**Six-wheel rocker-bogie field rover**

**Who needs it**
- A university team that enters a yearly Mars-analogue contest. It needs a driving base for its arm and science deck.
- One rover a year.

**What it must do**
- Drive at 1.5 m/s on level ground.
- Climb a 30° slope on no more than 400 W, from a 48 V supply.
- Run for one hour on a charge.
- Climb and drive off a 150 mm step.
- Survive a 490 N blow when a wheel strikes a step.
- Carry a 10 kg payload, any one foot of which may press down with up to 150 N.
- Cut all power with one red button on top.

**Limits**
- Contest limit: 50 kg, payload included.
- Standing size for transport: 1.1 m long, 1.1 m wide, 1.6 m high with the antenna.
- At least 200 mm clear under the body.
- Dry, dusty desert, up to 40 °C, sharp stones.

**What it must fit**
- Payload feet: four, at the corners of a rectangle 510 mm across and 525 mm along. Each is 10 mm thick, with a 12 mm spigot 6 mm long and an M8 thread from below.
- The team's antenna: 76 mm across, 830 mm long, upright, with a clear view all round.

**Money and workshop**
- 15,000 dollars for bought parts, material and outside tooling. Student labour is free.
- The maker is a student machining and welding workshop.
- Its printers run rigid plastics only.
- The budget has room for one outside tool at most.

---

**What the ground asks of six wheels**

The contest allows 50 kg with payload. I size the drives for 45 kg: 35 kg of rover and 10 kg of arm. That is 441 N, or about 74 N a wheel. On 30° the rover needs 45 × 9.81 × sin 30° = 221 N of push. With wheels of 108 mm radius that is 221 / 6 × 0.108 = 4.0 N·m each. That is only the mean: nose up, the rear pair needs more, as the check at the end shows.

Next, steering. Steered corner wheels turn gently, but they add four actuators and four pivots, and the budget feels every actuator. Without steering, the rover turns by running its sides at different speeds. The front and rear wheels then scrub sideways, about 375 mm from the middle: 4 × 0.8 × 74 × 0.375 = 89 N·m. Over a track of about 0.8 m and three wheels a side, that is 4 N·m a wheel. So no wheel is steered.

I choose a bought flat actuator with gearbox, output bearing, encoder and driver in one case, rated 9 N·m and 18 N·m peak. A motor with a separate gearbox would be cheaper to buy, but it is too long to sit beside a wheel without widening the rover. At 133 rpm the wheel gives 1.5 m/s.

A step of 150 mm is higher than the axle, so each wheel must pull itself up the face. The rear ones carry most, about 130 N each once the nose is up. At 108 mm that takes 14 N·m, above the rating but within the peak. Square on, they can't grip: at the same 0.8 the other four wheels give them 0.8 × 0.8 × 181 = 116 N of lift for 260 N. So the rover must take the step at an angle, one rear wheel at a time, with 0.8 × 0.8 × 311 = 199 N for 130 N. Whether that grips is for a trial. The bogie has 380 mm between its axles, and it needs asin(150/380) = 23° for that step. I let it swing 36° nose up and 24° nose down. Further down, the middle actuator would come up under the rocker's hub.

**Width, from the payload outward**

The payload's feet are 510 mm apart, so a 40 mm rail goes under each pair and the frame is 550 wide. Beside it run the rocker and then the bogie, each 40 mm thick with 3 mm gaps, and then, 15 mm further out, the 90 mm wheel. That makes 932 mm. The frame is welded 6061 tube. Bolted slotted profile is quicker to change, but it is heavier and needs brackets at every joint. The rails are 40 × 40 × 2.5, with five cross members, and bushes wherever a nut would crush a tube.

The electronics box can hang between the rails or stand on them. Hung under a deck at 300 mm, a 258 mm box would leave 42 mm of clearance. So it stands across the rear, behind the payload's feet, and the antenna stands on its roof. This puts weight at the back. My weight list, with the payload at the rear feet, has the centre of mass about 275 mm ahead of the rear axle and 305 mm up. The rover would tip back at atan(275/305) = 42°, which is enough for 30°.

**Keeping the body level between two rockers**

Box, battery and a payload on the rear feet pull the body's tail down with about 37 N·m about the rocker pivots. A bevel-gear differential would hold this, but it means a one-off gearbox in the middle of the frame. A bar that turns on an upright post, with a tie rod to each rocker, needs stock tube, bought rod ends and a few simple fittings. I take the bar.

In a landing I estimate 800 N on each front tyre. Two of them slow 45 kg at 1,600 / 45 = 36 m/s², or 3.6 g. The 37 N·m becomes 133 N·m. The rods act 72 mm above the pivots, so each carries 925 N and the post 1,850 N. If the post stood free, 1,850 N at 52 mm would give 96 N·m, or 567 MPa in its 12 mm root, and would twist the cross member. I therefore hold its head as well, with a welded bracket 82 mm high that stands on two cross members. That brings the post to about 210 MPa. The bar is 30 × 30 × 3 tube and sees 925 × 292 = 270 N·m, or 110 MPa beside its centre hole. It is screwed together, not welded, so it keeps its full temper.

The bar costs room over the front feet. About 26 mm is left above the pads, so the 10 mm feet slide in under it. Left- and right-hand threads in the rods level the frame.

**Pivots and stops**

The front wheel's middle is 146 mm outboard of the rail. A 490 N strike gives 72 N·m at the rocker's shaft, or 91 MPa in 20 mm of 42CrMo4. A 12 mm shaft would see 420 MPa, and about 860 MPa at a strike of 1 kN, which is around its yield. Two 6004 bearings lie 35 mm apart. The outer rocker bearing takes 490 × 134.5 / 35 = 1.9 kN of its 5 kN static rating. All four pivots share this arrangement, and each hub is milled to one shape for both sides.

The worst case for the legs is a drop onto one front wheel with its bogie already on the nose-up stop. Then 800 N acts 385 mm ahead of the rocker hub's weld: 308 N·m, or 123 MPa in a 32 × 5 tube. A 3 mm wall would see 170 MPa. Welded 6061 keeps little more than 110 to 125 MPa, so the rocker's rear legs get 5 mm. In the front arms the twist would bring that wall to 128 MPa, just past the limit. So these arms are solid, and their ends are necked to 16 mm and bevelled for a weld 8 mm deep: that leaves 128 × (1 − (22/32)⁴) / (1 − (16/32)⁴) = 106 MPa, for about 0.2 kg more each. The weld still needs a proof load. The bogie legs are shorter and get 3 mm.

The same landing puts 800 × 215 / 29 = 5.9 kN on the bogie's single stop pin. Bending it over 6.25 mm gives 377 MPa, so the pin is hardened and sunk 30.5 mm. It also puts about 5.6 kN on the bogie's inner bearing, over its static rating. That check fails and stays open: the bogie hubs need larger bearings, such as the 6204 with 6.55 kN, and wider bosses to hold them, with the stop pins and slots moved clear of them and the load worked out anew. I also have these bearings felt for notches after hard runs.

**Wheels without air**

Sharp stones rule out air. The tyre is the only spring, and it has to be soft, which our printers can't do. So the one outside tool goes here: a moulded polyurethane tyre with two rings of cells, at an estimated 45 N/mm. A mould for six tyres is dear, and I know it. The rigid wheel centre is printed in PETG and driven by an aluminium hexagon 42 mm across flats. PETG creeps under a hard clamp, so a 3 mm rubber ring, squeezed to 2.4, keeps the pressure on.

**Power, dust and cables**

Six drives at 8 A peak draw 48 A. A 10 Ah pack would be worked at nearly five times its capacity, so I take 20 Ah, which is 960 Wh. The red button opens the battery line itself. A fan draws air through a foam filter. The box is 1.5 mm sheet, welded and powder coated, with a screwed panel at the back and a gasketed cover in front. Boards, computer and radio sit on one plate at the back panel, with the battery on the floor in front. One harness a side runs to a splitter on the rear leg. Three leads go on from there, tied to the tubes, with slack across the bogie's pivot.

**Order of work**

The frame is welded in a jig, then its bushes are reamed. Rockers and bogies are welded before their bearing bores and motor seats are finished, because welding moves them. A rocker's hub and knuckle are pegged to a flat plate for it, because the necked arm can't find its place in their sockets. Actuators go in next, then the rockers slide on from outside and the bogies onto them. Bar, bracket top and rods follow, then the wheels, the box, the cables and the battery. Six M4 screws release a wheel.

**Check against the brief**

- Mass: met. My list gives 31.5 kg. With 35 kg allowed and the payload it is 45 kg. The brakes and the larger bogie bearings have to fit into the 3.5 kg between.
- Size: met, at 966 long, 932 wide and 1,562 high.
- Antenna: met. Seated low on the roof, it would lose the clear view over its lowest 160 mm, which the camera head hides from one side. So a hollow foot, 248 mm high, seats it at 732 mm, just over the head's 731 mm; it needs a printer with 250 mm of height. A landing's 36 m/s² from the side would put 0.85 × 36 × 0.589 + 0.58 × 36 × 0.13 = 21 N·m on the roof. Fore and aft, the 6 mm plate under the roof takes that at 47 MPa. Sideways, the roof's two bent edges share it at about 50 MPa, and welded sheet keeps about 90 MPa.
- Clearance: met, with 252 mm under the post's lower end. The drives between the wheels hang lower, at about 51 mm.
- Speed: met. A loaded tyre rolls about 1% slower than its 108 mm radius says, so I set the controller's limit to 135 rpm: 135 / 60 × 2π × 0.108 × 0.99 = 1.51 m/s.
- 400 W on 30°: to be tested. With 40 W for electronics and 75% efficiency, 270 W reaches the ground, which allows about 1.2 m/s. With the bogies' load taken at their pivots, the four wheels ahead carry only 441 × (0.275 × cos 30° − 0.305 × sin 30°) / 0.56 = 67 N there, and at 0.8 they push with 54 N. Each rear drive must then give (221 − 54) / 2 × 0.108 = 9.0 N·m, its full rating, so its heating at 40 °C has to be worked out before release.
- One hour: met on paper, with 960 / 400 = 2.4 h.
- 150 mm step: the geometry allows it, one rear wheel at a time; grip and, once the larger bogie bearings are in, the landing on one wheel are to be tested. A stone under a middle wheel alone is followed to only about 115 mm before another wheel lifts.
- 490 N strike: met at shafts and pivot bearings. The actuator's output bearing sees at least 490 × 0.0605 = 30 N·m; it and the printed wheel are to be tested.
- Payload: the feet fit. The 150 N are met: on a front foot, 408 mm ahead of the rocker's pivot, they put 61 N·m on one rail, or 16 MPa beside the pivot's bush, where welded 6061 keeps about 110. The leverage of an outstretched arm is to be tested.
- Stop button: it cuts all power, but a safe stop on a slope is missed. Without power a resistor only slows the drives, and the rover still creeps down a 30° slope, at an estimated 0.6 m/s. Each actuator must be of a make with a spring-applied brake on its motor's shaft. Nose up the rear pair carries most of the weight, so each brake has to hold 221 / 2 × 0.108 / 9 = 1.3 N·m ahead of the 9:1 gearing; its room, weight, current and price have to be worked out.
- Dust and heat: to be tested. The box keeps out coarse dust and is not watertight.
- Budget: not costed. Fixed wheels, the bar in place of gears, and hubs common to both sides serve it; the tyre mould and the brakes work against it. Prices for all bought parts, material and the mould have to be added up against the 15,000 dollars before anything is ordered.

The model that follows doesn't have the brakes or the larger bogie bearings yet. Please don't release it for building before they are in.

design.py (build123d, millimetres) builds the pieces and their assembly, and ends with product, the parts list, where each made piece names the folder of its shop programs. Its other words: bodies: what moves as one, the first standing still; joins: how the copies of a body hold; joints: a tree, each at 0 in the pose drawn; stops: copies that meet at the end of a range; loops: pins that close a linkage; rolls: how it runs on the floor; cables: drawn only; order: each copy with the way it comes from, and how far; show: about six seconds of the product at work; along: threaded on before the wire is fixed; carries: the load of its use; yearly: how many are made in a year; spec: the ratings, loads, sizes and flows of such a product; drives: what moves each axis; tools: tool points with their payload. Part 1 of 4:

FILE: design.py
"""Six-wheel rocker-bogie rover. X runs across, Y forward from the rear end of the rails, Z up from the floor."""

import math

from build123d import *


# ---------------------------------------------------------------- sizes: frame
FRAME_W = 550
DECK_Z = 300  # top of rails and cross members
RAIL, RAIL_WALL, RAIL_L = 40, 2.5, 755
RAIL_X = (FRAME_W - RAIL) / 2
LIGHT_HOLE = 12  # lightening holes in rails and legs
RAIL_PITCH, RAIL_HOLES = 27, (10, 14)  # behind and ahead of the pivot
CROSS, CROSS_WALL = 25, 2
CROSS_L = FRAME_W - 2 * RAIL
CROSS_Y = (CROSS / 2, 160, 390)  # the second lies under the box
BEAM, BEAM_WALL, BRACKET_Y = 30, 2.5, 622  # the two members under the differential's bracket hold the body's pitch
VENT_HOLE = 4  # lets the air out during welding
WELD_LEG, WELD_CHAMFER = 3.5, 2  # the bushes' welds fill their chamfers and are dressed flush
PAD, PAD_T, PAD_Y = 38, 8, (205, 730)  # pads for the arm and the science deck
PAD_SCREWS, PAD_PILOT, PAD_ACCESS = [(x, y) for x in (-11, 11) for y in (-12, 12)], 12, 9
BOX_BOLT_Y, BOLT_ACCESS = (39, 120), 14  # box and payload bolts go in through the lower wall and clamp the upper
CLEAR = {3: 3.4, 4: 4.5, 5: 5.5, 6: 6.6, 8: 9}  # clearance holes
PITCH = {3: 0.5, 4: 0.7, 5: 0.8, 6: 1, 8: 1.25, 10: 1.5}  # ISO coarse threads
LEAD_IN = 0.5
EDGE_BREAK = 0.3  # on the cut edges of rails and box that a hand meets

# ---------------------------------------------------------------- sizes: linkage, as (y, z)
WHEEL_R, WHEEL_W = 108, 90
REAR_AXLE, MID_AXLE, FRONT_AXLE = (-25, WHEEL_R), (345, WHEEL_R), (725, WHEEL_R)
ROCKER_PIVOT = (322, DECK_Z - RAIL / 2)
BOGIE_PIVOT = ((MID_AXLE[0] + FRONT_AXLE[0]) / 2, 213)
ROCKER_RANGE = (-20, 20.4)  # nose up is positive; through the bar, one rocker is 20 down when the other is at its upper stop
BOGIE_RANGE = (-24, 36)  # nose down, the middle actuator comes up under the rocker's hub
HUB_W, HUB_GAP, HUB_BELLY, HUB_TOP = 40, 3, 26, 37
ROCKER_X = FRAME_W / 2 + HUB_GAP + HUB_W / 2  # middle planes of rocker and bogie
BOGIE_X = ROCKER_X + HUB_W + HUB_GAP
TUBE, ROCKER_WALL, BOGIE_WALL = 32, 5, 3  # welding softens the tubes' ends, where the rocker is bent most
TUBE_RISE = 18  # the tubes' axes pass this far above the pivots
FACE_AT, KNUCKLE_FACE, FACE_W = 40, 42, 42  # the faces of hubs and knuckle that the tubes are welded to
TUBE_FLATS, FLAT_L = 29, 5.5  # two flats at each end of a tube clock it for welding
SOCKET_D, SOCKET_FLATS, SOCKET_CORNER, SOCKET_DEPTH = 32.2, 29.1, 3.5, 5
HUB_CORNER, HORN_BLEND = 3, 10
BOSS_D, BOSS_H = 50, 14
HUB_POCKET = (44, 24, 10, 5)  # in the bogie hub's top: length, width, depth, corner
REAR_LEG_HOLES, BOGIE_LEG_HOLES = (6, 38, 50), (4, 24, 24)  # count, pitch, first
ARM_NECK = 16  # the solid rocker arm's ends are necked to this and bevelled; the welds fill them to the full section
REAR_TOP_HOLES = (5, 38, 69)  # they keep clear of the metal that the welds soften


def tube_line(pivot, end):
    """Slope and length of a tube's axis, from above the pivot down to its far end."""
    span = math.dist(pivot, end)
    slope = math.atan2(pivot[1] - end[1], abs(pivot[0] - end[0])) + math.asin(TUBE_RISE / span)
    return math.degrees(slope), math.sqrt(span**2 - TUBE_RISE**2)


def polar(radius, angle, centre=(0, 0)):
    return centre[0] + radius * math.cos(math.radians(angle)), centre[1] + radius * math.sin(math.radians(angle))


REAR_SLOPE, REAR_RUN = tube_line(ROCKER_PIVOT, REAR_AXLE)
ARM_SLOPE, ARM_RUN = tube_line(ROCKER_PIVOT, BOGIE_PIVOT)
BOGIE_SLOPE, BOGIE_RUN = tube_line(BOGIE_PIVOT, FRONT_AXLE)
ROCKER_SLOPE = (REAR_SLOPE + ARM_SLOPE) / 2  # the hub is symmetric, and leans back
ROCKER_LEAN = (REAR_SLOPE - ARM_SLOPE) / 2
TUBE_START, ARM_END = FACE_AT - SOCKET_DEPTH, KNUCKLE_FACE - SOCKET_DEPTH
REAR_LEG_L, BOGIE_LEG_L = REAR_RUN - TUBE_START, BOGIE_RUN - TUBE_START  # to the axle
ARM_L = ARM_RUN - TUBE_START - ARM_END

# ---------------------------------------------------------------- sizes: pivots
PIVOT_BEARING = (20, 42, 12, 27)  # 6004: bore, outside, width, inner ring; a 1 kN strike on a wheel puts 3.8 of its 5 kN on it
SHOULDER_D, SHOULDER_T = 37, 2.5
PIVOT_SPACER_L = 23
PIVOT_STACK = 2 * PIVOT_BEARING[2] + PIVOT_SPACER_L
CLIP_D, CLIP_T, CLIP_GROOVE = 44.5, 1.75, 1.85  # DIN 472 42 x 1.75
COLLAR_D, COLLAR_T, ABUT_D = 30, 3, 25
STUD, STUD_L, RELIEF_D, RELIEF_W = 10, 18, 7.7, 2.5  # M10 ends of shafts and post
SLIP = 0.03  # off a shaft that is pushed into a reamed hole
DRAW = 0.5  # a seat ends this short of what its nut clamps
BUSH_D = 30
KNUCKLE_WELL_D, KNUCKLE_WELL = 28, 18  # sinks the nut, so that the knuckle passes the rail
STOP_R, STOP_PIN, STOP_SLOT, STOP_DEPTH = 29, (10, 30), 10.4, 5.5  # pressed dowel pins run in curved slots
STOP_SEAT, STOP_SUNK, KNOCK_OUT, STOP_BUSH_D = 9.97, 22, 5, 16
BOGIE_PIN, BOGIE_STOP_SUNK, BOGIE_STOP_DEPTH = (STOP_PIN[0], 40), 30.5, 7  # a bogie lands on one pin alone, which is hardened and longer

# ---------------------------------------------------------------- sizes: wheel drives
MOTOR_D, MOTOR_L, MOTOR_PCD = 98, 38.5, 85  # AK80-9 pattern: 8 x M3 on both faces
MOTOR_COVER_D, MOTOR_COVER_T = 76, 4.5
OUTPUT_D, OUTPUT_PCD, OUTPUT_PROUD, PILOT_D, PILOT_H = 37, 28, 1, 16, 2  # 6 x M4
MOUNT_D, MOUNT_BORE, MOUNT_FLANGE, MOUNT_HOLE = 114, 98.6, 5, 42  # bore and seat are finished after welding
MOUNT_RECESS = (78, 3)  # inside the bolt circle the flange is only a dust shield
MOUNT_SEAT = MOUNT_D / 2 - SOCKET_DEPTH  # from the axle to the tube's end
MOUNT_BACK, MOUNT_WRAP = 20, 112  # the wall's reach inboard of the tube's axis, and round from it
MOUNT_TAPS, MOUNT_PCD = (-100, -40, 40, 100), 106
MOTOR_ANGLES = [22.5 + 45 * k for k in range(8)]
RING_ANGLES = (-157.5, -67.5, 67.5, 157.5)
RING_T, RING_BORE, RING_GAP = 4, 77, 30
MOTOR_FACE = MOTOR_L - MOUNT_BACK  # from the leg's middle plane, as are the next
WHEEL_FACE = 35
NECK_D, ADAPTER_D, ADAPTER_FLANGE, ADAPTER_AF, ADAPTER_BORE = 40, 70, 4, 42, (12, 20)
ADAPTER_NECK = WHEEL_FACE - MOTOR_FACE - OUTPUT_PROUD
CAP_D, CAP_T = 64, 4
HUB_CUSHION, HUB_CUSHION_SET = (62, 48, 3), 2.4  # squeezed by a fifth, it clamps the printed wheel with about 3 kN
RIM_D, RIM_BORE, TYRE_STRETCH, HEXAGON_PLAY = 140, 130, 0.2, 0.2  # keys, flare and ring hold the tyre; its stretch only takes up play
RIM_FLARE, FLARE_AT = 2.5, WHEEL_W - 1.2  # the tyre slides on from inboard up to the flare, and a ring holds it there
TYRE_RING, TYRE_SCREW_PCD = (150, 118, 2), 129  # outside, bore, thickness
DISH_FLOOR, DISH_BOSS_D, DISH_BOSS_H, DISH_RIB, DISH_RIB_T = 10, 68, 30, 94, 4
KEYS, KEY_R = 12, 1.8  # ribs that drive the tyre
CROWN, SHOULDER_W, LUG_H, LUGS = 2, 18, 3.5, 24
LUG_ROWS, LUG_ROW_PITCH, LUG, LUG_DRAFT = 5, 17.5, (16, 14), 20
TREAD_Z = [WHEEL_W / 2 + LUG_ROW_PITCH * (k - (LUG_ROWS - 1) / 2) for k in range(LUG_ROWS)]
CELL_R, CELL_WALL, CELL_DRAFT, CELL_FLOOR = (73, 82, 88, 101), 1.2, 0.5, 1.6  # the walls are this thin at the open side

# ---------------------------------------------------------------- sizes: differential
BAR_Y, BAR_Z = 727, 352
BAR, BAR_WALL, BAR_HOLE = 30, 3, 18
HORN_H = (BAR_Z - ROCKER_PIVOT[1]) / math.cos(math.radians(ROCKER_LEAN))
HORN_PIN = polar(HORN_H, 90 + ROCKER_LEAN, ROCKER_PIVOT)
HORN_R, HORN_W, HORN_SLOT, HORN_SLOT_DEPTH = 13, 28, 12.1, 17
ROD_X = ROCKER_X - (HUB_W - HORN_W) / 2  # the horn is flush inboard, so that the front actuator passes the fork with 10 mm to spare
FORK, FORK_BACK, FORK_NOSE, FORK_SLOT, FORK_THROAT = 35, 19, 12, 22.1, 14
PLUG, PLUG_L, PLUG_R, PLUG_SCREW = 23.6, 30, 2, 39  # the fork's spigot in the bar
BAR_L = 2 * (ROD_X - FORK_BACK)
EYE_BORE, EYE_BALL, EYE_BALL_W, EYE_D, EYE_W, EYE_L, EYE_THREAD = 8, 15.88, 12, 24, 9, 42, 25  # M8 rod end
EYE_SPACER_D, EYE_SPACER_L = 11, 5
ROD_D, ROD_SET_BACK, ROD_TAP, TOMMY_HOLE = 18, 26, 22, 5
ROD_L = BAR_Y - HORN_PIN[0] - 2 * ROD_SET_BACK
BAR_BEARING = (12, 28, 8, 17.1)  # 6001
SEAT_PLATE, SEAT_SCREW_X, SEAT_SHOULDER_D = (76, 36, 10), 27, 25
BAR_SPACER_D, BAR_SEAT_D = 17, BAR_BEARING[1] - 0.02  # the seat is N7
BAR_SPACER_L = BAR + 2 * (SEAT_PLATE[2] - BAR_BEARING[2])  # faced to suit the measured tube
POST_FOOT_D, POST_FOOT_T, POST_BUSH_D = 24, 5, 20
POST_RISE = BAR_Z - BAR / 2 - SEAT_PLATE[2] - DECK_Z
TRUSS_X, TRUSS_T, TRUSS_H, TRUSS_Y = 25, 8, 82, (BRACKET_Y - 2, BAR_Y + 10)
TRUSS_NOTCH = (82, 22)  # the bar swings ahead of this length and above this height
TRUSS_BAY, TRUSS_LOW, TRUSS_HIGH, TRUSS_CORNER, TRUSS_ROUND = 26, 7, 33, 2, 16
TOP_PLATE, TOP_SCREW_Y, TOP_SCREW_HOLE = (2 * TRUSS_X + TRUSS_T, 122, 5), (24, 70), 5  # wide holes take up the welded sides' error
TOP_WINDOWS = [(x, 50) for x in (-9, 9)]
TOP_SPACER_L = DECK_Z + TRUSS_H - (BAR_Z + BAR / 2 + SEAT_PLATE[2])

# ---------------------------------------------------------------- sizes: box; its pieces have z = 0 on the rails
# It is fan-cooled and keeps coarse dust out; it is not watertight.
BOX_W, BOX_D, BOX_H = FRAME_W, 172, 258
SHEET, BEND_R, FLANGE, CORNER_GAP = 1.5, 2, 22, 0.3
GASKET_T, GASKET_W, SPACER = 3, 18, (8, 4.2, 2)  # cover and filter are screwed down on spacers, which squeeze their foam by a third
SHELL_Y = (SHEET, BOX_D - SHEET - SPACER[2])
FLOOR_STRIP = (32, 115, 4)  # clamps the thin floor to a rail, right up to the end wall
SCREW_IN, SCREW_ALONG = 13, 36  # panel screws: from the edge, and from the corner
PANEL_ROWS, COVER_ROWS = (3, 2), (5, 3)  # screws along a long and a short edge
CLINCH = {3: (4.2, 6.3, 1.5), 4: (5.4, 7.9, 2)}  # self-clinching nuts: hole, body, height
FAN_AT, VENT_AT = (59, 204), (59, 76)  # (y, z); the vent is in the left end
FAN, FAN_T, FAN_PITCH, FAN_BORE, FAN_HUB = 92, 25, 82.5, 88, 37  # 92 mm fan
GRILLE_T, GRILLE_RIB, GRILLE_RINGS, FILTER_T = 3, 2.4, (23, 30, 37), 3
GLAND_AT, CHARGE_AT, GLAND_HOLE = [(139, 228), (139, 190)], (139, 152), 20.2  # M20 x 1.5
BUTTON_AT, BUTTON_HOLE = [(139, 107 - 28 * k) for k in range(3)], 16.2
BREAKER_AT, BREAKER_R, BREAKER_H, BREAKER_HOLE, BREAKER_SCREW, BREAKER_STUD = (57, 100), 39, 17, 44, 31, 11
LED_Z, LED_X, LED_PITCH, LEDS, LED_GROMMET_X = 215, -226, 33.3, 15, -242.5
STRIP_X = (-232, 251)
GROMMET, SMALL_GROMMET, GROMMET_LIP = (20, 25), (16, 20), 2  # hole and flange; each grommet closes tight round its leads
ROOF_GROMMETS = [(-56, 62), (89, 27)]
MAST_LEADS = {"depth": (0, -3.5, 3.5), "tilt": (3.5, 2, 2.5), "mast": (-3, 2, 3)}  # place in the grommet, and diameter
GNSS_LEADS = {"gnss": (0, 3, 3.5), "IMU": (0, -3.5, 2.5)}
LED_LEAD, ANTENNA_SEAL = 1.5, 5
DRAINS, DRAIN_D = [(x, 40) for x in (-215, 215)], 4
STOP_AT, STOP_HOLE, STOP_SCREW = (8, 43), 26.4, 29  # battery disconnect, ED125 pattern

# ---------------------------------------------------------------- sizes: on the roof
ANTENNA_AT, ANTENNA_D, ANTENNA_L, ANTENNA_PCD, COAX_HOLE = (-217, 111), 76, 830, 48, 26
N_THREAD, N_STEM, N_GRIP, N_PLUG_L = (15.9, 1.06), 32, 8, 32  # the N socket, 5/8-24, reaches down into the hollow foot
FOOT_BASE, FOOT_BASE_T = (96, 108), 8
FOOT_ROWS = [(FOOT_BASE_T, 92, 100), (46, 91, 91), (88, 84, 82), (248, 84, 82)]  # height, across, along
FOOT_SEAT, FOOT_WEB, FOOT_GROOVE = 174, 8, 9.6  # the seat lifts the antenna clear of the camera head
FOOT_ROOM = (76, 74)  # the hollow under the seat, across and along
FOOT_SCREWS = [(x, y) for x in (-26, 0, 26) for y in (-47, 47)]
BACKING, BACKING_Y, BACKING_HOLE = (84, 156, 6), 85, 34  # welded under the roof from flange to flange, it takes the antenna's leverage
CAMERA_AT, CAMERA = (-124, 148), (56, 34, 56)
GNSS_AT, GNSS_H, GNSS_WALL, GNSS_LID = (146, 98), 25, 2.4, 3
GNSS_OUTLINE = [(-82, 30), (-40, 52), (42, 62), (82, 32)]  # the front half
GNSS_CORNERS, GNSS_SCREWS = (6, 22), [(x, s * y) for x, y in ((68, 20), (-36, 41)) for s in (-1, 1)]
RECEIVER_X, RECEIVER, PATCH = 22, 54, 44
IMU_X, IMU, IMU_H, IMU_WINDOW = -58, (32, 42), 14, (26, 36)
GNSS_SLOT_X, GNSS_SLOT = 26, (14, 20)
NEST_H, NEST_PLAY = 5, 0.3
PAN_AT = (-2, 130)
SERVO, SERVO_EARS, SERVO_HOLES, SERVO_AXIS = (40.4, 20), (54.5, 2.5), (49.5, 10), 10.1  # standard hobby servo
SERVO_UP, SERVO_DOWN, SERVO_HORN, SERVO_HORN_PCD = 10, 26.7, 16.6, 14
SERVO_MID = SERVO_AXIS - SERVO[0] / 2
SERVO_SCREWS = [(SERVO_MID + a * SERVO_HOLES[0] / 2, b * SERVO_HOLES[1] / 2) for a in (-1, 1) for b in (-1, 1)]
SERVO_WINDOW, SERVO_NOTCH = (41, 20.6), (4.5, 4.6)  # the notch passes the lead
SERVO_LEAD = (SERVO_AXIS + 1.5, 0, 5 - SERVO_DOWN)  # where it leaves its sleeve
PAN_BASE, PAN_SCREW_Y, PAN_CUTOUT = (64, 46, 10), 17.5, (50, 22)
TABLE_D, TABLE_T, TILT_H = 64, 4, 44  # the tilt axis over the turntable's underside
CRADLE_T, CRADLE_W, CRADLE_TOP, POST_T, POST_W = 8, 28, 20, 8, 14
HEAD_W, HEAD_D, HEAD_Z, HEAD_WALL, YOKE_T, HEAD_LID = 72, 22, (27, 101), 2.4, 5, 2.4
LENS_Z, LENS_D, MODULE_PITCH, MODULE_BOSS = 66, 14, 28, 5  # 32 mm board camera with an M12 lens
HEAD_SCREWS = [(x, z) for x in (-31, 31) for z in (HEAD_Z[0] + 5, HEAD_Z[1] - 5)]
HEAD_VENT, HEAD_CABLE = (17, 89, 16, 14), (-9, 54, 8)  # x, z and size of the lid's openings
TAPPING_PILOT = {2.2: 1.7, 2.9: 2.3, 3.5: 2.8}

# ---------------------------------------------------------------- sizes: in the box
PLATE, PLATE_T, PLATE_Y, PLATE_Z = (470, 156), 2, 14, 104  # equipment plate; places on it are (u, v), u to the rover's left
PLATE_SCREWS = [(u, v) for u in (-226, 0, 226) for v in (-70, 70)]
RADIO_AT, RADIO = (186, 0), (70, 116, 30)
COMPUTER_AT, COMPUTER = (96, -8), (92, 104, 34)
CONTACTOR_AT, CONTACTOR = (-203, -34), (44, 52, 46)
FUSE_AT, FUSE = (-203, 30), (26, 60, 22)
UNIT_SCREWS = {"radio": [(0, -45), (0, 45)], "computer": [(a, b) for a in (-38, 38) for b in (-44, 44)], "contactor": [(-16, -20), (16, 20)], "fuse": [(0, -22), (0, 22)]}
POWER_AT, POWER_BOARD = (-108, 0), (130, 150)
CONTROL_AT, CONTROL_BOARD = (3, 0), (76, 110)
PLATE_WINDOWS = [(POWER_AT, (96, 110)), (CONTROL_AT, (46, 76)), (COMPUTER_AT, (56, 64))]  # place and size
BOARD_T, BOARD_LIFT, BOARD_HOLE, BOARD_EDGE, BOARD_CORNER = 1.6, 10, 3.2, 5, 3
POWER_PLUGS = {"battery": (-49, -61), "contactor": (-49, -45), "right": (-42, 15), "left": (-16, 15), "fan": (37, 17), "control": (58, 23), "link": (49.25, 34)}
POWER_PLUGS |= {"computer": (40, -65), "radio": (20, -65), "dump": (-31.5, 46), "rest": (45, 65), "brake": (45, 49)}
CONTROL_PLUGS = {"supply": (-31, 36), "Start": (-31, 21), "Mode": (-31, 11), "Halt": (-31, 1), "stop": (-31, -10), "link": (-31, -24.25), "coil": (-31, -38), "pan": (-21, 49), "tilt": (-8, 49), "LEDs": (5, 49), "IMU": (19, 49)}
NANO_AT, NANO_L, XT60_PITCH, XT60_H, XH_H, TERMINAL_H = (18, -30), 46, 7.2, 16, 7, 12
CONTROL_PLUG_H = {"stop": 10.9, "coil": 6, "IMU": 6}  # JST VH, PH and PH; the others are XH
BATTERY, BATTERY_Y = (290, 92, 80), 111
PACK_SOCKET, PACK_CHARGE, XT90, XT90_PITCH = (32, 54), (35, 24), (10, 21, 18), 11  # (y, z) in the pack's right end
RESISTOR, RESISTOR_FLANGE, RESISTOR_BODY, RESISTOR_AT = (47.5, 65, 24), 3.5, 27, (208, 100)  # one on each side; the floor is their heat sink
RESISTOR_HOLES = [(x, y) for x in (-18.5, 18.5) for y in (-17.5, 17.5)]
TRAY_L, TRAY_LIP, TRAY_PLAY = 360, 20, 0.5
STRAP_W, STRAP_T, STRAP_FOOT, CUSHION_T, CUSHION_SET = 36, 2, 30, 3, 2
STRAP_SCREWS = [(x, BATTERY_Y + y) for x in (-165, 165) for y in (-9, 9)]
SPLITTER_ALONG, SPLITTER_D, SPLITTER_L = 60, 18, 40  # on the rear leg, from the hub's end
REAR_TIE, ARM_TIES, BOGIE_TIE = 192, (36, 88), 60  # along the tubes
HARNESS_TIES = (130, 0, -130)  # along the third cross member
LEAD_D, HARNESS_D, TIE_W, TIE_T = 6, 13, 4.8, 1.2

UP = (Align.CENTER, Align.CENTER, Align.MIN)
DOWN = (Align.CENTER, Align.CENTER, Align.MAX)


# ---------------------------------------------------------------- features
def facing(at, z, x=None):
    """A place whose Z points along z."""
    return Plane(origin=at, x_dir=x, z_dir=z).location


def drill(d, depth):
    """A hole down from each current location."""
    Cylinder(d / 2, depth, align=DOWN, mode=Mode.SUBTRACT)


def lead_in(d, size=LEAD_IN):
    Cone(d / 2, d / 2 + size, size, align=DOWN, mode=Mode.SUBTRACT)


def tap(d, depth):
    """A blind thread, with its core hole three pitches deeper."""
    drill(d, depth)
    drill(round(d - PITCH[d], 1) if d != 8 else 6.8, depth + 3 * PITCH[d])


def ring_of(radius, angles, z=0):
    return Locations(*[(*polar(radius, a), z) for a in angles])


def turned(outline):
    """A solid turned about Z from its half section of (radius, z)."""
    with BuildPart() as piece:
        with BuildSketch(Plane.XZ):
            Polygon(*outline, align=None)
        revolve(axis=Axis.Z)
    return piece.part


def sleeve(outside, bore, length):
    with BuildPart() as piece:
        with BuildSketch():
            Circle(outside / 2)
            Circle(bore / 2, mode=Mode.SUBTRACT)
        extrude(amount=length)
    return piece.part


def square(pitch):
    return [(a * pitch / 2, b * pitch / 2) for a in (-1, 1) for b in (-1, 1)]


def moved(points, by):
    return [(a + by[0], b + by[1]) for a, b in points]


# ---------------------------------------------------------------- frame
def rail_holes():
    """The lightening holes along a rail; where a cross member lies behind one, the inner wall stays whole."""
    ys = [ROCKER_PIVOT[0] + way * RAIL_PITCH * (k + 2) for way, count in zip((-1, 1), RAIL_HOLES) for k in range(count)]
    members = [(at, CROSS) for at in CROSS_Y] + [(BRACKET_Y, BEAM), (BAR_Y, BEAM)]
    blind = [y for y in ys if any(abs(y - at) < (side + LIGHT_HOLE) / 2 + WELD_LEG for at, side in members)]
    return sorted(set(ys) - set(blind)), sorted(blind)


RAIL_STOPS = [polar(STOP_R, ROCKER_LEAN + turn, (ROCKER_PIVOT[0], 0)) for turn in (0, 180)]
RAIL_BOLTS = [((0, y), CLEAR[6], BOLT_ACCESS) for y in BOX_BOLT_Y] + [((0, y), CLEAR[8], BOLT_ACCESS) for y in PAD_Y]  # place, hole above, hole below
RAIL_BOLTS += [(spot, CLEAR[4], PAD_ACCESS) for y in PAD_Y for spot in moved(PAD_SCREWS, (0, y))]


def make_right_rail():
    through, blind = rail_holes()
    outer = Plane.YZ.offset(RAIL / 2)
    with BuildPart() as rail:
        with BuildSketch(Plane.XZ):
            Rectangle(RAIL, RAIL)
            Rectangle(RAIL - 2 * RAIL_WALL, RAIL - 2 * RAIL_WALL, mode=Mode.SUBTRACT)
        extrude(amount=-RAIL_L)
        with Locations(outer):
            with Locations(*[(y, 0) for y in through]):
                drill(LIGHT_HOLE, RAIL)
            with Locations(*[(y, 0) for y in blind]):
                drill(LIGHT_HOLE, RAIL_WALL)
            with Locations((ROCKER_PIVOT[0], 0)):
                drill(BUSH_D + 0.1, RAIL)
            with Locations(*RAIL_STOPS):
                drill(STOP_BUSH_D + 0.1, RAIL)
        for spot, above, below in RAIL_BOLTS:
            with Locations((*spot, RAIL / 2)):
                drill(above, RAIL_WALL)
            with Locations(spot):
                drill(below, RAIL)
    return rail.part


def make_left_rail():
    with BuildPart() as rail:
        add(mirror(make_right_rail(), about=Plane.YZ, mode=Mode.PRIVATE))
    return rail.part


def cross_tube(side, wall):
    with BuildPart() as member:
        with BuildSketch(Plane.YZ):
            Rectangle(side, side)
            Rectangle(side - 2 * wall, side - 2 * wall, mode=Mode.SUBTRACT)
        extrude(amount=CROSS_L / 2, both=True)
        with Locations(facing((0, 0, -side / 2), (0, 0, -1))):
            drill(VENT_HOLE, wall)
    return member.part


def make_cross_member():
    return cross_tube(CROSS, CROSS_WALL)


def make_bracket_member():
    return cross_tube(BEAM, BEAM_WALL)


def make_front_member():
    with BuildPart() as member:
        add(make_bracket_member())
        Hole(POST_BUSH_D / 2 + 0.05)
    return member.part


PIVOT_BUSH = (BUSH_D, PIVOT_BEARING[0], RAIL)  # outside, bore, length; welded in, they keep the tubes from being crushed
POST_BUSH = (POST_BUSH_D, BAR_BEARING[0] + 0.05, BEAM)


def weld_bush(outside, bore, length):
    with BuildPart() as bush:
        add(sleeve(outside, bore, length))
        chamfer(bush.edges().filter_by(GeomType.CIRCLE).group_by(SortBy.RADIUS)[-1], WELD_CHAMFER)
        chamfer(bush.edges().filter_by(GeomType.CIRCLE).group_by(SortBy.RADIUS)[0], LEAD_IN)
    return bush.part


def make_pivot_bush():
    return weld_bush(*PIVOT_BUSH)


def make_post_bush():
    return weld_bush(*POST_BUSH)


def stop_seat(length, sunk=STOP_SUNK):
    """The reamed seat of a stop pin, and the hole that it is driven out through."""
    drill(STOP_SEAT, sunk)
    with Locations((0, 0, -sunk)):
        Cone(KNOCK_OUT / 2, STOP_SEAT / 2, 1.5, align=DOWN, mode=Mode.SUBTRACT)
    drill(KNOCK_OUT, length)
    lead_in(STOP_SEAT)


def make_stop_bush():
    with BuildPart() as bush:
        Cylinder(STOP_BUSH_D / 2, RAIL, align=UP)
        chamfer(bush.edges().filter_by(GeomType.CIRCLE), LEAD_IN)
        with Locations((0, 0, RAIL)):
            stop_seat(RAIL)
    return bush.part


def make_deck_pad():
    """Screwed on from below, so that its top is flat. A payload's foot has a 12 mm spigot and is drawn down by an M8 bolt from inside the rail."""
    with BuildPart() as pad:
        with BuildSketch():
            RectangleRounded(PAD, PAD, 3)
        extrude(amount=PAD_T)
        with Locations(*PAD_SCREWS):
            Hole(4 / 2)  # M4
        with Locations((0, 0, PAD_T)):
            drill(PAD_PILOT, PAD_T)
            lead_in(PAD_PILOT)
    return pad.part


def make_bracket_side():
    """Lies flat: X along the rover, Y up."""
    length, (notch, sill) = TRUSS_Y[1] - TRUSS_Y[0], TRUSS_NOTCH
    with BuildPart() as side:
        with BuildSketch() as plate:
            Polygon((0, 0), (length, 0), (length, sill), (notch, sill), (notch, TRUSS_H), (0, TRUSS_H), align=None)
            fillet(plate.vertices().sort_by_distance((notch, sill, 0))[0], 4)
            fillet(plate.vertices().sort_by_distance((0, TRUSS_H, 0))[0], TRUSS_ROUND)
        extrude(amount=TRUSS_T)
        with BuildSketch() as bays:
            for k in range(3):
                x, (foot, tip) = 21 + k * (TRUSS_BAY - 5), (TRUSS_LOW, TRUSS_HIGH + 4) if k % 2 == 0 else (TRUSS_HIGH, TRUSS_LOW - 4)
                with Locations((x, (foot + tip) / 2)):
                    Triangle(a=TRUSS_BAY, b=math.hypot(TRUSS_BAY / 2, tip - foot), c=math.hypot(TRUSS_BAY / 2, tip - foot), align=Align.CENTER, rotation=180 * (k % 2))
            fillet(bays.vertices(), TRUSS_CORNER)
            with Locations((notch + 14, sill / 2)):
                SlotOverall(26, TRUSS_T)
        extrude(amount=TRUSS_T, mode=Mode.SUBTRACT)
        with Locations(*[facing((y, TRUSS_H, TRUSS_T / 2), (0, 1, 0)) for y in TOP_SCREW_Y]):
            tap(4, 10)
    return side.part


def make_bracket_top():
    width, length, thick = TOP_PLATE
    with BuildPart() as top:
        with BuildSketch():
            with Locations((0, TRUSS_ROUND)):
                RectangleRounded(width + 2, length - TRUSS_ROUND, 3, align=(Align.CENTER, Align.MIN))
            with Locations(*TOP_WINDOWS):
                Circle(LIGHT_HOLE / 2, mode=Mode.SUBTRACT)
        extrude(amount=thick)
        with Locations(*[(s * TRUSS_X, y) for s in (-1, 1) for y in TOP_SCREW_Y]):
            Hole(TOP_SCREW_HOLE / 2)
        with Locations((0, BAR_Y - TRUSS_Y[0])):
            Hole(BAR_BEARING[0] / 2 + 0.05)
    return top.part


# ---------------------------------------------------------------- pivots
def stud(z, way):
    """Half section of a relief and an M10 end, from the shoulder at z outward."""
    r, end = STUD / 2, z + way * STUD_L
    return [(RELIEF_D / 2, z), (RELIEF_D / 2, z + way * RELIEF_W), (r, z + way * RELIEF_W), (r, end - way), (r - 1, end), (0, end)]


def shaft_outline(root):
    """Z = 0 is the collar's seat. The root goes through the rail or knuckle, the journal carries two 6004 bearings."""
    r, seat, foot = PIVOT_BEARING[0] / 2, HUB_GAP + SHOULDER_T, DRAW - root
    head = seat + PIVOT_STACK - DRAW
    below = [(r - SLIP / 2, 0), (r - SLIP / 2, foot + LEAD_IN), (r - LEAD_IN, foot), *stud(foot, -1)]
    above = [(COLLAR_D / 2, 0), (COLLAR_D / 2, COLLAR_T), (ABUT_D / 2, COLLAR_T), (ABUT_D / 2, seat), (r, seat), (r, head - LEAD_IN), (r - LEAD_IN, head), *stud(head, 1)]
    return below[::-1] + above


def make_rocker_shaft():
    return turned(shaft_outline(RAIL))


def make_bogie_shaft():
    return turned(shaft_outline(HUB_W - KNUCKLE_WELL))


INNER_SPACER = (ABUT_D, PIVOT_BEARING[0] + 0.2, PIVOT_SPACER_L)  # outside, bore, length
OUTER_SPACER = (PIVOT_BEARING[1] - 0.2, SHOULDER_D, PIVOT_SPACER_L)
BAR_SPACER = (BAR_SPACER_D, BAR_BEARING[0] + 0.2, BAR_SPACER_L)
TOP_SPACER = (BAR_SPACER_D, BAR_BEARING[0] + 0.2, TOP_SPACER_L)
SHAFT_WASHER = (ABUT_D, STUD + 0.2, 4)
EYE_SPACER = (EYE_SPACER_D, EYE_BORE + 0.1, EYE_SPACER_L)


def make_inner_spacer():
    return sleeve(*INNER_SPACER)


def make_shaft_washer():
    return sleeve(*SHAFT_WASHER)


def make_outer_spacer():
    return sleeve(*OUTER_SPACER)


# ---------------------------------------------------------------- rockers and bogies
def hub_face(slope, way=1):
    """Where a tube meets a hub that has Y up and Z outboard; the place's Z runs along the tube."""
    x, y = polar(FACE_AT, -slope, polar(TUBE_RISE, 90 - slope))
    along = polar(1, -slope)
    return facing((way * x, y, HUB_W / 2), (way * along[0], along[1], 0), (0, 0, 1))


def hub_corners(slope):
    middle = polar(FACE_AT, -slope, polar(TUBE_RISE, 90 - slope))
    return [(12, -HUB_BELLY), polar(-FACE_W / 2, 90 - slope, middle), polar(FACE_W / 2, 90 - slope, middle)]


def both_halves(points):
    return points + [(-x, y) for x, y in reversed(points)]


def rocker_hub_outline():
    with BuildSketch() as outline:
        Polygon(*both_halves([*hub_corners(ROCKER_SLOPE), (HORN_R, HUB_TOP), (HORN_R, HORN_H)]), align=None)
        fillet(outline.vertices().filter_by(lambda v: abs(v.Y - HUB_TOP) < 0.1), HORN_BLEND)
        fillet(outline.vertices().filter_by(lambda v: v.Y < HUB_TOP - 10), HUB_CORNER)
        with Locations((0, HORN_H)):
            Circle(HORN_R)
    return outline.sketch


def bogie_hub_outline():
    with BuildSketch() as outline:
        Polygon(*both_halves([*hub_corners(BOGIE_SLOPE), (32, HUB_TOP)]), align=None)
        fillet(outline.vertices(), HUB_CORNER)
    return outline.sketch


STOP_PLAY = math.degrees((STOP_SLOT - STOP_PIN[0]) / 2 / STOP_R)
ROCKER_SLOT = (STOP_PLAY - ROCKER_RANGE[1], ROCKER_RANGE[1] - STOP_PLAY)  # angles of the forward slot's ends
BOGIE_SLOT = (ARM_SLOPE + BOGIE_RANGE[0] + STOP_PLAY, ARM_SLOPE + BOGIE_RANGE[1] - STOP_PLAY)


def stop_slots(ends):
    """Two slots, so that one hub serves the left and the right side."""
    with BuildSketch() as slots:
        for start in (ends[0], 180 - ends[1]):
            with BuildLine(mode=Mode.PRIVATE) as path:
                CenterArc((0, 0), STOP_R, start, ends[1] - ends[0])
            SlotArc(path.edges()[0], STOP_SLOT)
    return slots.sketch


def socket_outline():
    with BuildSketch() as outline:
        Circle(SOCKET_D / 2)
        Rectangle(SOCKET_FLATS, SOCKET_D, mode=Mode.INTERSECT)
        fillet(outline.vertices(), SOCKET_CORNER)
    return outline.sketch


def socket():
    """The room for a tube's end, down from z = 0; X runs across the flats."""
    with BuildPart() as room:
        extrude(socket_outline(), amount=SOCKET_DEPTH, dir=(0, 0, -1))
        with BuildSketch(Plane.XY.offset(-LEAD_IN)):
            add(socket_outline())
        extrude(amount=LEAD_IN, taper=-45)
    return room.part


def hub(outline, slope, slot, slot_depth):
    """What both hubs share: boss, bearing bore with shoulder and circlip groove, stop slots and tube sockets."""
    with BuildPart() as block:
        extrude(outline, amount=HUB_W)
        Cylinder(BOSS_D / 2, HUB_W + BOSS_H, align=UP)
        with Locations((0, 0, HUB_W + BOSS_H)):
            drill(SHOULDER_D, HUB_W + BOSS_H)
            drill(PIVOT_BEARING[1], HUB_W + BOSS_H - SHOULDER_T)
            lead_in(PIVOT_BEARING[1])
        with Locations((0, 0, SHOULDER_T + PIVOT_STACK + CLIP_GROOVE)):
            drill(CLIP_D, CLIP_GROOVE)
        extrude(stop_slots(slot), amount=slot_depth, dir=(0, 0, 1), mode=Mode.SUBTRACT)
        with Locations(hub_face(slope), hub_face(slope, -1)):
            add(socket(), mode=Mode.SUBTRACT)
    return block.part


HORN_STEP = HUB_TOP + 8  # the horn is thinner above this height


def make_rocker_hub():
    with BuildPart() as rocker_hub:
        add(hub(rocker_hub_outline(), ROCKER_SLOPE, ROCKER_SLOT, STOP_DEPTH))
        with BuildSketch(Plane.XY.offset(HORN_W)):
            with Locations((0, HORN_STEP)):
                Rectangle(4 * HORN_R, HORN_H, align=(Align.CENTER, Align.MIN))
        extrude(amount=HUB_W - HORN_W, mode=Mode.SUBTRACT)
        with Locations((0, HORN_H - HORN_SLOT_DEPTH, HORN_W / 2)):
            Box(4 * HORN_R, HORN_H, HORN_SLOT, align=(Align.CENTER, Align.MIN, Align.CENTER), mode=Mode.SUBTRACT)
        with Locations((0, HORN_H)):
            Hole(EYE_BORE / 2 + 0.05)
    return rocker_hub.part


def make_bogie_hub():
    length, width, depth, corner = HUB_POCKET
    with BuildPart() as bogie_hub:
        add(hub(bogie_hub_outline(), BOGIE_SLOPE, BOGIE_SLOT, BOGIE_STOP_DEPTH))
        with BuildSketch(Plane((0, HUB_TOP, HUB_W / 2), (1, 0, 0), (0, 1, 0))):
            RectangleRounded(length, width, corner)
        extrude(amount=-depth, mode=Mode.SUBTRACT)
    return bogie_hub.part


def knuckle_outline():
    with BuildSketch() as outline:
        Rectangle(KNUCKLE_FACE, FACE_W, align=(Align.MIN, Align.CENTER))
        fillet(outline.vertices().group_by(Axis.X)[-1], HUB_CORNER)
        Circle(FACE_W / 2)
    return outline.sketch


def make_knuckle():
    """The rocker's front end, which holds the bogie's shaft."""
    with BuildPart() as knuckle:
        extrude(knuckle_outline(), amount=HUB_W)
        with Locations((0, 0, HUB_W)):
            drill(PIVOT_BEARING[0], HUB_W)
            lead_in(PIVOT_BEARING[0])
        with Locations((0, 0, KNUCKLE_WELL)):
            drill(KNUCKLE_WELL_D, KNUCKLE_WELL)
        with Locations((STOP_R, 0, HUB_W)):
            stop_seat(HUB_W, BOGIE_STOP_SUNK)
        with Locations(facing((KNUCKLE_FACE, 0, HUB_W / 2), (1, 0, 0), (0, 0, 1))):
            add(socket(), mode=Mode.SUBTRACT)
    return knuckle.part


def row(holes):
    count, pitch, first = holes
    return [first + pitch * k for k in range(count)]


def leg(length, wall, holes):
    """A drilled tube along X, with flats on both ends."""
    with BuildPart() as tube:
        with BuildSketch(Plane.YZ):
            Circle(TUBE / 2)
            Circle(TUBE / 2 - wall, mode=Mode.SUBTRACT)
        extrude(amount=length)
        with Locations(*[(x, 0, way * (TUBE_FLATS + TUBE) / 2) for x in (0, length) for way in (-1, 1)]):
            Box(2 * FLAT_L, TUBE, TUBE, mode=Mode.SUBTRACT)
        with Locations(*[(x, 0) for x in row(holes)]):
            Hole(LIGHT_HOLE / 2)
    return tube.part


def make_rear_leg():
    with BuildPart() as rear_leg:
        add(leg(REAR_LEG_L - MOUNT_SEAT, ROCKER_WALL, REAR_LEG_HOLES))
        with Locations(*[facing((x, 0, 0), (0, 1, 0)) for x in row(REAR_TOP_HOLES)]):
            Hole(LIGHT_HOLE / 2)
    return rear_leg.part


def make_rocker_arm():
    """A solid bar along X, necked within the sockets and bevelled at 45 degrees outside them."""
    r, neck = TUBE / 2, ARM_NECK / 2
    full = SOCKET_DEPTH + r - neck
    with BuildPart() as arm:
        with BuildSketch():
            Polygon((0, 0), (ARM_L, 0), (ARM_L, neck), (ARM_L - SOCKET_DEPTH, neck), (ARM_L - full, r), (full, r), (SOCKET_DEPTH, neck), (0, neck), align=None)
        revolve(axis=Axis.X)
    return arm.part


def make_bogie_leg():
    return leg(BOGIE_LEG_L - MOUNT_SEAT, BOGIE_WALL, BOGIE_LEG_HOLES)


# ---------------------------------------------------------------- wheel drives; X points up the leg, Z outboard
def mount_opening():
    """The part of the mount's wall that is cut away, on the side far from the leg."""
    with BuildSketch() as opening:
        Polygon((0, 0), *[polar(MOUNT_D, a) for a in (MOUNT_WRAP, 150, 210, -MOUNT_WRAP)], align=None)
    return opening.sketch


def make_motor_mount():
    r, bore, top = MOUNT_D / 2, MOUNT_BORE / 2, MOTOR_L + MOUNT_FLANGE
    recess = [(MOUNT_HOLE / 2, MOTOR_L + MOUNT_RECESS[1]), (MOUNT_RECESS[0] / 2, MOTOR_L + MOUNT_RECESS[1]), (MOUNT_RECESS[0] / 2, MOTOR_L)]
    with BuildPart() as mount:
        add(turned([(bore + LEAD_IN, 0), (r, 0), (r, top - LEAD_IN), (r - LEAD_IN, top), (MOUNT_HOLE / 2, top), *recess, (bore, MOTOR_L), (bore, LEAD_IN)]))
        extrude(mount_opening(), amount=MOTOR_L, dir=(0, 0, 1), mode=Mode.SUBTRACT)
        with ring_of(MOTOR_PCD / 2, MOTOR_ANGLES, top):
            drill(CLEAR[3], MOUNT_FLANGE)
        with Locations(*[facing((*polar(MOUNT_PCD / 2, a), 0), (0, 0, -1)) for a in MOUNT_TAPS]):
            tap(3, 8)
        with Locations(facing((r, 0, MOUNT_BACK), (1, 0, 0), (0, 0, 1))):
            add(socket(), mode=Mode.SUBTRACT)
    return mount.part


def make_motor_ring():
    with BuildPart() as ring:
        with BuildSketch() as flat:
            Circle(MOUNT_D / 2)
            Circle(RING_BORE / 2, mode=Mode.SUBTRACT)
            Rectangle(MOUNT_D, RING_GAP, align=(Align.MIN, Align.CENTER), mode=Mode.SUBTRACT)  # for the plug
            fillet(flat.vertices().filter_by(lambda v: v.X > 0), 3)
        extrude(amount=RING_T)
        with ring_of(MOUNT_PCD / 2, MOUNT_TAPS):
            Hole(CLEAR[3] / 2)
        with ring_of(MOTOR_PCD / 2, RING_ANGLES):
            Hole(CLEAR[3] / 2)
    return ring.part


OUTPUT_ANGLES = [60 * k for k in range(6)]
ADAPTER_L = ADAPTER_NECK + DISH_BOSS_H + HUB_CUSHION_SET  # the cap seats on the hexagon


def adapter_hexagon(play=0.0):
    with BuildSketch() as hexagon:
        RegularPolygon((ADAPTER_AF + play) / 2, 6, major_radius=False)
        fillet(hexagon.vertices(), 3)
    return hexagon.sketch


def make_hub_adapter():
    neck, flange, (bore, hollow) = NECK_D / 2, ADAPTER_NECK - ADAPTER_FLANGE, ADAPTER_BORE
    pilot, recess = PILOT_D / 2 + 0.02, PILOT_H + LEAD_IN
    with BuildPart() as adapter:
        add(turned([(pilot + LEAD_IN, 0), (neck - LEAD_IN, 0), (neck, LEAD_IN), (neck, flange), (ADAPTER_D / 2, flange), (ADAPTER_D / 2, ADAPTER_NECK), (bore / 2, ADAPTER_NECK), (bore / 2, recess), (pilot, recess), (pilot, LEAD_IN)]))
        with BuildSketch(Plane.XY.offset(ADAPTER_NECK)):
            add(adapter_hexagon())
        extrude(amount=ADAPTER_L - ADAPTER_NECK)
        chamfer(adapter.faces().sort_by(Axis.Z)[-1].outer_wire().edges(), LEAD_IN)
        with Locations((0, 0, ADAPTER_L)):
            drill(hollow, ADAPTER_L - 2 * recess)
        with ring_of(OUTPUT_PCD / 2, OUTPUT_ANGLES):
            Hole(CLEAR[4] / 2)
    return adapter.part


def make_hub_cushion():
    return sleeve(*HUB_CUSHION)


def make_hub_cap():
    with BuildPart() as cap:
        Cylinder(CAP_D / 2, CAP_T, align=UP)
        with ring_of(OUTPUT_PCD / 2, OUTPUT_ANGLES):
            Hole(CLEAR[4] / 2)
    return cap.part


KEY_START = 180 / LUGS  # each key lies under a spoke of the tyre


def make_wheel_centre():
    r, bore, rib, boss, w, floor = RIM_D / 2, RIM_BORE / 2, DISH_RIB / 2, DISH_BOSS_D / 2, WHEEL_W, DISH_FLOOR
    rim = [(r - 1, 0), (r, 1), (r, FLARE_AT - RIM_FLARE), (r + RIM_FLARE, FLARE_AT), (r + RIM_FLARE, w), (bore + 1, w), (bore, w - 1), (bore, floor + 3), (bore - 3, floor)]
    dish = [(rib, floor), (rib, DISH_BOSS_H + 2), (rib - DISH_RIB_T, DISH_BOSS_H + 2), (rib - DISH_RIB_T, floor), (boss + 3, floor), (boss, floor + 3), (boss, DISH_BOSS_H)]
    with BuildPart() as centre:
        add(turned([(0, 0), *rim, *dish, (0, DISH_BOSS_H)]))
        with PolarLocations(r, KEYS, KEY_START):
            add(turned([(0, 2), (KEY_R, 2 + 2 * KEY_R), (KEY_R, FLARE_AT), (0, FLARE_AT)]))  # pointed, to find the tyre's grooves
        extrude(adapter_hexagon(HEXAGON_PLAY), amount=DISH_BOSS_H, mode=Mode.SUBTRACT)
        with Locations(*[facing((*polar(TYRE_SCREW_PCD / 2, a), 0), (0, 0, -1)) for a in OUTPUT_ANGLES]):
            drill(TAPPING_PILOT[3.5], DISH_FLOOR - 1.5)
    return centre.part


def make_tyre_ring():
    with BuildPart() as ring:
        add(sleeve(*TYRE_RING))
        with ring_of(TYRE_SCREW_PCD / 2, OUTPUT_ANGLES):
            Hole(3.9 / 2)
    return ring.part


def tyre_blank(radius):
    """The crowned ring of that outer radius, with its seat on the rim."""
    r, w = RIM_D / 2 - TYRE_STRETCH, WHEEL_W
    seat = [(r + RIM_FLARE, w), (r + RIM_FLARE, FLARE_AT), (r, FLARE_AT - RIM_FLARE), (r, 0)]
    return turned([(radius - CROWN, 0), (radius, SHOULDER_W), (radius, w - SHOULDER_W), (radius - CROWN, w), *seat])


def make_tyre():  # polyurethane of 95 Shore A
    """Airless: two rings of cells, open outboard and skinned over against dust inboard.

    It is the rover's only spring: about 45 N/mm at first, and 17 mm of travel at the 800 N of a drop off a 150 mm step.
    """
    (root, low, high, band), half = CELL_R, KEY_START
    inner = [polar(root, -half), polar(low, -half), polar(high, 0), polar(low, half), polar(root, half), polar(root, 0)]
    outer = [polar(low, half), polar(high, 0), polar(band, 0), polar(band, half), polar(band, 2 * half), polar(high, 2 * half)]
    with BuildPart() as cells:
        for corners in (inner, outer):
            with BuildSketch(Plane.XY.offset(WHEEL_W)):
                Polygon(*corners, align=None)
                offset(amount=-CELL_WALL / 2, kind=Kind.INTERSECTION)
            extrude(amount=WHEEL_W - CELL_FLOOR, dir=(0, 0, -1), taper=CELL_DRAFT)
    with BuildPart() as lugs:  # one pitch of the staggered rows
        for k, z in enumerate(TREAD_Z):
            with BuildSketch(Rot(0, 0, half * (k % 2)) * facing((WHEEL_R - LUG_H - CROWN - LEAD_IN, 0, z), (1, 0, 0), (0, 1, 0))):
                Rectangle(*LUG)
            extrude(amount=2 * LUG_H, taper=LUG_DRAFT)
        add(tyre_blank(WHEEL_R), mode=Mode.INTERSECT)
    with BuildPart() as tyre:
        add(tyre_blank(WHEEL_R - LUG_H))
        with PolarLocations(0, LUGS):
            add(lugs.part)
            add(cells.part, mode=Mode.SUBTRACT)
        with PolarLocations(RIM_D / 2, KEYS, KEY_START):
            Cylinder(KEY_R, WHEEL_W, align=UP, mode=Mode.SUBTRACT)
    return tyre.part


# ---------------------------------------------------------------- differential
BAR_SCREW_X = ROD_X - PLUG_SCREW


def make_differential_bar():
    with BuildPart() as bar:
        with BuildSketch(Plane.YZ):
            Rectangle(BAR, BAR)
            Rectangle(BAR - 2 * BAR_WALL, BAR - 2 * BAR_WALL, mode=Mode.SUBTRACT)
        extrude(amount=BAR_L / 2, both=True)
        Hole(BAR_HOLE / 2)
        with Locations(*[(s * x, 0) for s in (-1, 1) for x in (SEAT_SCREW_X, BAR_SCREW_X)]):
            Hole(5.1 / 2)
    return bar.part


def seat_plate():
    length, width, thick = SEAT_PLATE
    with BuildPart() as plate:
        with BuildSketch():
            RectangleRounded(length, width, 5)
        extrude(amount=thick)
        with Locations((0, 0, thick)):
            drill(SEAT_SHOULDER_D, thick)
            drill(BAR_SEAT_D, BAR_BEARING[2])
            lead_in(BAR_SEAT_D)
    return plate.part


def make_upper_bearing_plate():
    with BuildPart() as plate:
        add(seat_plate())
        with Locations(*[(s * SEAT_SCREW_X, 0, SEAT_PLATE[2]) for s in (-1, 1)]):
            drill(5.1, SEAT_PLATE[2])
            drill(10, 5)
    return plate.part


def make_lower_bearing_plate():
    with BuildPart() as plate:
        add(seat_plate())
        with Locations(*[(s * SEAT_SCREW_X, 0, SEAT_PLATE[2]) for s in (-1, 1)]):
            drill(5, SEAT_PLATE[2])  # M5
    return plate.part


def post_outline():
    """Z = 0 stands on the front cross member; the journal carries two 6001 bearings."""
    r, foot, head = BAR_BEARING[0] / 2, DRAW - BEAM, TRUSS_H + TOP_PLATE[2] - DRAW
    below = [(r, 0), (r, foot + LEAD_IN), (r - LEAD_IN, foot), *stud(foot, -1)]
    above = [(POST_FOOT_D / 2, 0), (POST_FOOT_D / 2, POST_FOOT_T), (BAR_SPACER_D / 2, POST_FOOT_T), (BAR_SPACER_D / 2, POST_RISE), (r, POST_RISE), (r, head - LEAD_IN), (r - LEAD_IN, head), *stud(head, 1)]
    return below[::-1] + above


def make_bar_post():
    return turned(post_outline())


def make_bar_spacer():
    return sleeve(*BAR_SPACER)


def make_top_spacer():
    return sleeve(*TOP_SPACER)


def make_rod_end_spacer():
    return sleeve(*EYE_SPACER)


def make_bar_fork():
    """The rod end's centre is the origin; X points outboard."""
    with BuildPart() as fork:
        with BuildSketch(Plane.YZ.offset(-FORK_BACK)):
            Rectangle(FORK, FORK)
        extrude(amount=FORK_BACK + FORK_NOSE)
        with BuildSketch(Plane.YZ.offset(-FORK_BACK)):
            RectangleRounded(PLUG, PLUG, PLUG_R)
        extrude(amount=-PLUG_L)
        chamfer(fork.faces().sort_by(Axis.X)[0].edges(), LEAD_IN)
        with Locations((-FORK_THROAT, 0, 0)):
            Box(FORK, FORK, FORK_SLOT, align=(Align.MIN, Align.CENTER, Align.CENTER), mode=Mode.SUBTRACT)
        Hole(EYE_BORE / 2 + 0.05)
        with Locations((-PLUG_SCREW, 0)):
            Hole(5 / 2)  # M5
    return fork.part

def make_tie_rod():
    """M8 right-hand at the horn, left-hand at the bar: a turn of the rod is 2.5 mm, and levels the frame."""
    with BuildPart() as rod:
        Cylinder(ROD_D / 2, ROD_L, align=UP)
        chamfer(rod.edges().filter_by(GeomType.CIRCLE), 1.5)
        with Locations(facing((0, 0, 0), (0, 0, -1)), (0, 0, ROD_L)):
            tap(8, ROD_TAP)
        with Locations(facing((0, 0, ROD_L / 2), (1, 0, 0))):
            Hole(TOMMY_HOLE / 2)
    return rod.part


# ---------------------------------------------------------------- box
def channel_section(low, high, lip):
    """A bent U from low to high in X, its web's outside on Y = 0 and its lips toward +Y."""
    with BuildSketch() as section:
        with Locations(((low + high) / 2, lip)):
            RectangleRounded(high - low, 2 * lip, BEND_R + SHEET)
            RectangleRounded(high - low - 2 * SHEET, 2 * (lip - SHEET), BEND_R, mode=Mode.SUBTRACT)
            Rectangle(2 * (high - low), 2 * lip, align=(Align.CENTER, Align.MIN), mode=Mode.SUBTRACT)
    return section.sketch


def edge_screws(across, up):
    """(x, z) of the screws round a panel, evenly spaced along each edge."""
    spots = [((BOX_W - 2 * SCREW_ALONG) * (k / (across - 1) - 0.5), z) for k in range(across) for z in (SCREW_IN, BOX_H - SCREW_IN)]
    return spots + [(s * (BOX_W / 2 - SCREW_IN), SCREW_ALONG + (BOX_H - 2 * SCREW_ALONG) * k / (up - 1)) for s in (-1, 1) for k in range(up)]


PANEL_SCREWS, COVER_SCREWS = edge_screws(*PANEL_ROWS), edge_screws(*COVER_ROWS)


def panel_nuts(keep):
    """Places on the inner faces of both flanges, with Z into the box, of the panel screws that keep() picks."""
    faces = ((SHELL_Y[0] + SHEET, 1, PANEL_SCREWS), (SHELL_Y[1] - SHEET, -1, COVER_SCREWS))
    return [facing((x, y, z), (0, way, 0)) for y, way, screws in faces for x, z in screws if keep(x, z)]


FLOOR_NUTS = panel_nuts(lambda x, z: z < FLANGE)
ROOF_NUTS = panel_nuts(lambda x, z: z > BOX_H - FLANGE)
END_NUTS = {side: panel_nuts(lambda x, z: side * x > BOX_W / 2 - FLANGE) for side in (1, -1)}
BOX_BOLTS = [(s * RAIL_X, y) for s in (1, -1) for y in BOX_BOLT_Y]
PAN_SCREWS = moved([(SERVO_MID, s * PAN_SCREW_Y) for s in (-1, 1)], PAN_AT)
STOP_SCREWS = moved([(s * STOP_SCREW, 0) for s in (-1, 1)], STOP_AT)
RESISTOR_SCREWS = [spot for s in (1, -1) for spot in moved(RESISTOR_HOLES, (s * RESISTOR_AT[0], RESISTOR_AT[1]))]
BREAKER_SCREWS = moved([(s * BREAKER_SCREW, 0) for s in (-1, 1)], BREAKER_AT)


def make_box_floor():
    with BuildPart() as floor:
        with BuildSketch(Plane.YZ):
            add(channel_section(*SHELL_Y, FLANGE))
        extrude(amount=BOX_W / 2, both=True)
        with Locations(*FLOOR_NUTS):
            drill(CLINCH[4][0], SHEET)
        with Locations(*BOX_BOLTS):
            Hole(CLEAR[6] / 2)
        with Locations(*STRAP_SCREWS, *RESISTOR_SCREWS):
            Hole(CLEAR[4] / 2)
        with Locations(*DRAINS):
            Hole(DRAIN_D / 2)
    return floor.part


def make_floor_strip():
    with BuildPart() as strip:
        with BuildSketch():
            RectangleRounded(*FLOOR_STRIP[:2], 3)
            with GridLocations(0, BOX_BOLT_Y[1] - BOX_BOLT_Y[0], 1, 2):
                Circle(CLEAR[6] / 2, mode=Mode.SUBTRACT)
        extrude(amount=FLOOR_STRIP[2])
    return strip.part


def make_box_roof():
    with BuildPart() as roof:
        with BuildSketch(Plane((0, 0, BOX_H), (0, 1, 0), (-1, 0, 0))):
            add(channel_section(*SHELL_Y, FLANGE))
        extrude(amount=BOX_W / 2, both=True)
        with Locations(*ROOF_NUTS):
            drill(CLINCH[4][0], SHEET)
        with BuildSketch(Plane.XY.offset(BOX_H)):
            for spots, d in ((moved(FOOT_SCREWS, ANTENNA_AT), CLEAR[5]), ([CAMERA_AT], 6.6), ([*ROOF_GROMMETS, ANTENNA_AT], GROMMET[0] + 0.2), ([STOP_AT], STOP_HOLE), (STOP_SCREWS, CLEAR[4]), (PAN_SCREWS, CLINCH[4][0]), (moved(GNSS_SCREWS, GNSS_AT), CLINCH[3][0])):
                with Locations(*spots):
                    Circle(d / 2)
            with Locations((PAN_AT[0] + SERVO_MID, PAN_AT[1])):
                RectangleRounded(*PAN_CUTOUT, 2)
        extrude(amount=-SHEET, mode=Mode.SUBTRACT)
    return roof.part


def box_end(side, holes):
    """An end wall between floor and roof; its flanges stop short of theirs. holes: ((y, z) places, diameter)."""
    x, bend = side * BOX_W / 2, BEND_R + SHEET
    with BuildPart() as end:
        with BuildSketch(Plane((x, 0, BOX_H / 2), (0, 1, 0), (0, 0, side))):
            add(channel_section(*SHELL_Y, FLANGE))
        extrude(amount=BOX_H / 2 - FLANGE - CORNER_GAP, both=True)
        with BuildSketch(Plane.YZ.offset(x)):
            with Locations((sum(SHELL_Y) / 2, BOX_H / 2)):
                Rectangle(SHELL_Y[1] - SHELL_Y[0] - 2 * bend, BOX_H - 2 * SHEET)
        extrude(amount=-side * SHEET)
        with Locations(*END_NUTS[side]):
            drill(CLINCH[4][0], SHEET)
        with BuildSketch(Plane.YZ.offset(x)):
            for spots, d in holes:
                with Locations(*spots):
                    Circle(d / 2)
        extrude(amount=-side * SHEET, mode=Mode.SUBTRACT)
    return end.part


def make_right_end():
    return box_end(1, [([FAN_AT], FAN_BORE), (moved(square(FAN_PITCH), FAN_AT), CLEAR[4]), ([*GLAND_AT, CHARGE_AT], GLAND_HOLE), (BUTTON_AT, BUTTON_HOLE), ([BREAKER_AT], BREAKER_HOLE), (BREAKER_SCREWS, CLINCH[4][0])])


def make_left_end():
    return box_end(-1, [([VENT_AT], FAN_BORE), (moved(square(FAN_PITCH), VENT_AT), CLEAR[4])])


def panel(screws):
    """Lies flat: X across the rover, Y up."""
    with BuildPart() as sheet:
        with BuildSketch():
            RectangleRounded(BOX_W, BOX_H, 2, align=(Align.CENTER, Align.MIN))
            with Locations(*screws):
                Circle(CLEAR[4] / 2, mode=Mode.SUBTRACT)
        extrude(amount=SHEET)
    return sheet.part


def make_front_cover():
    return panel(COVER_SCREWS)
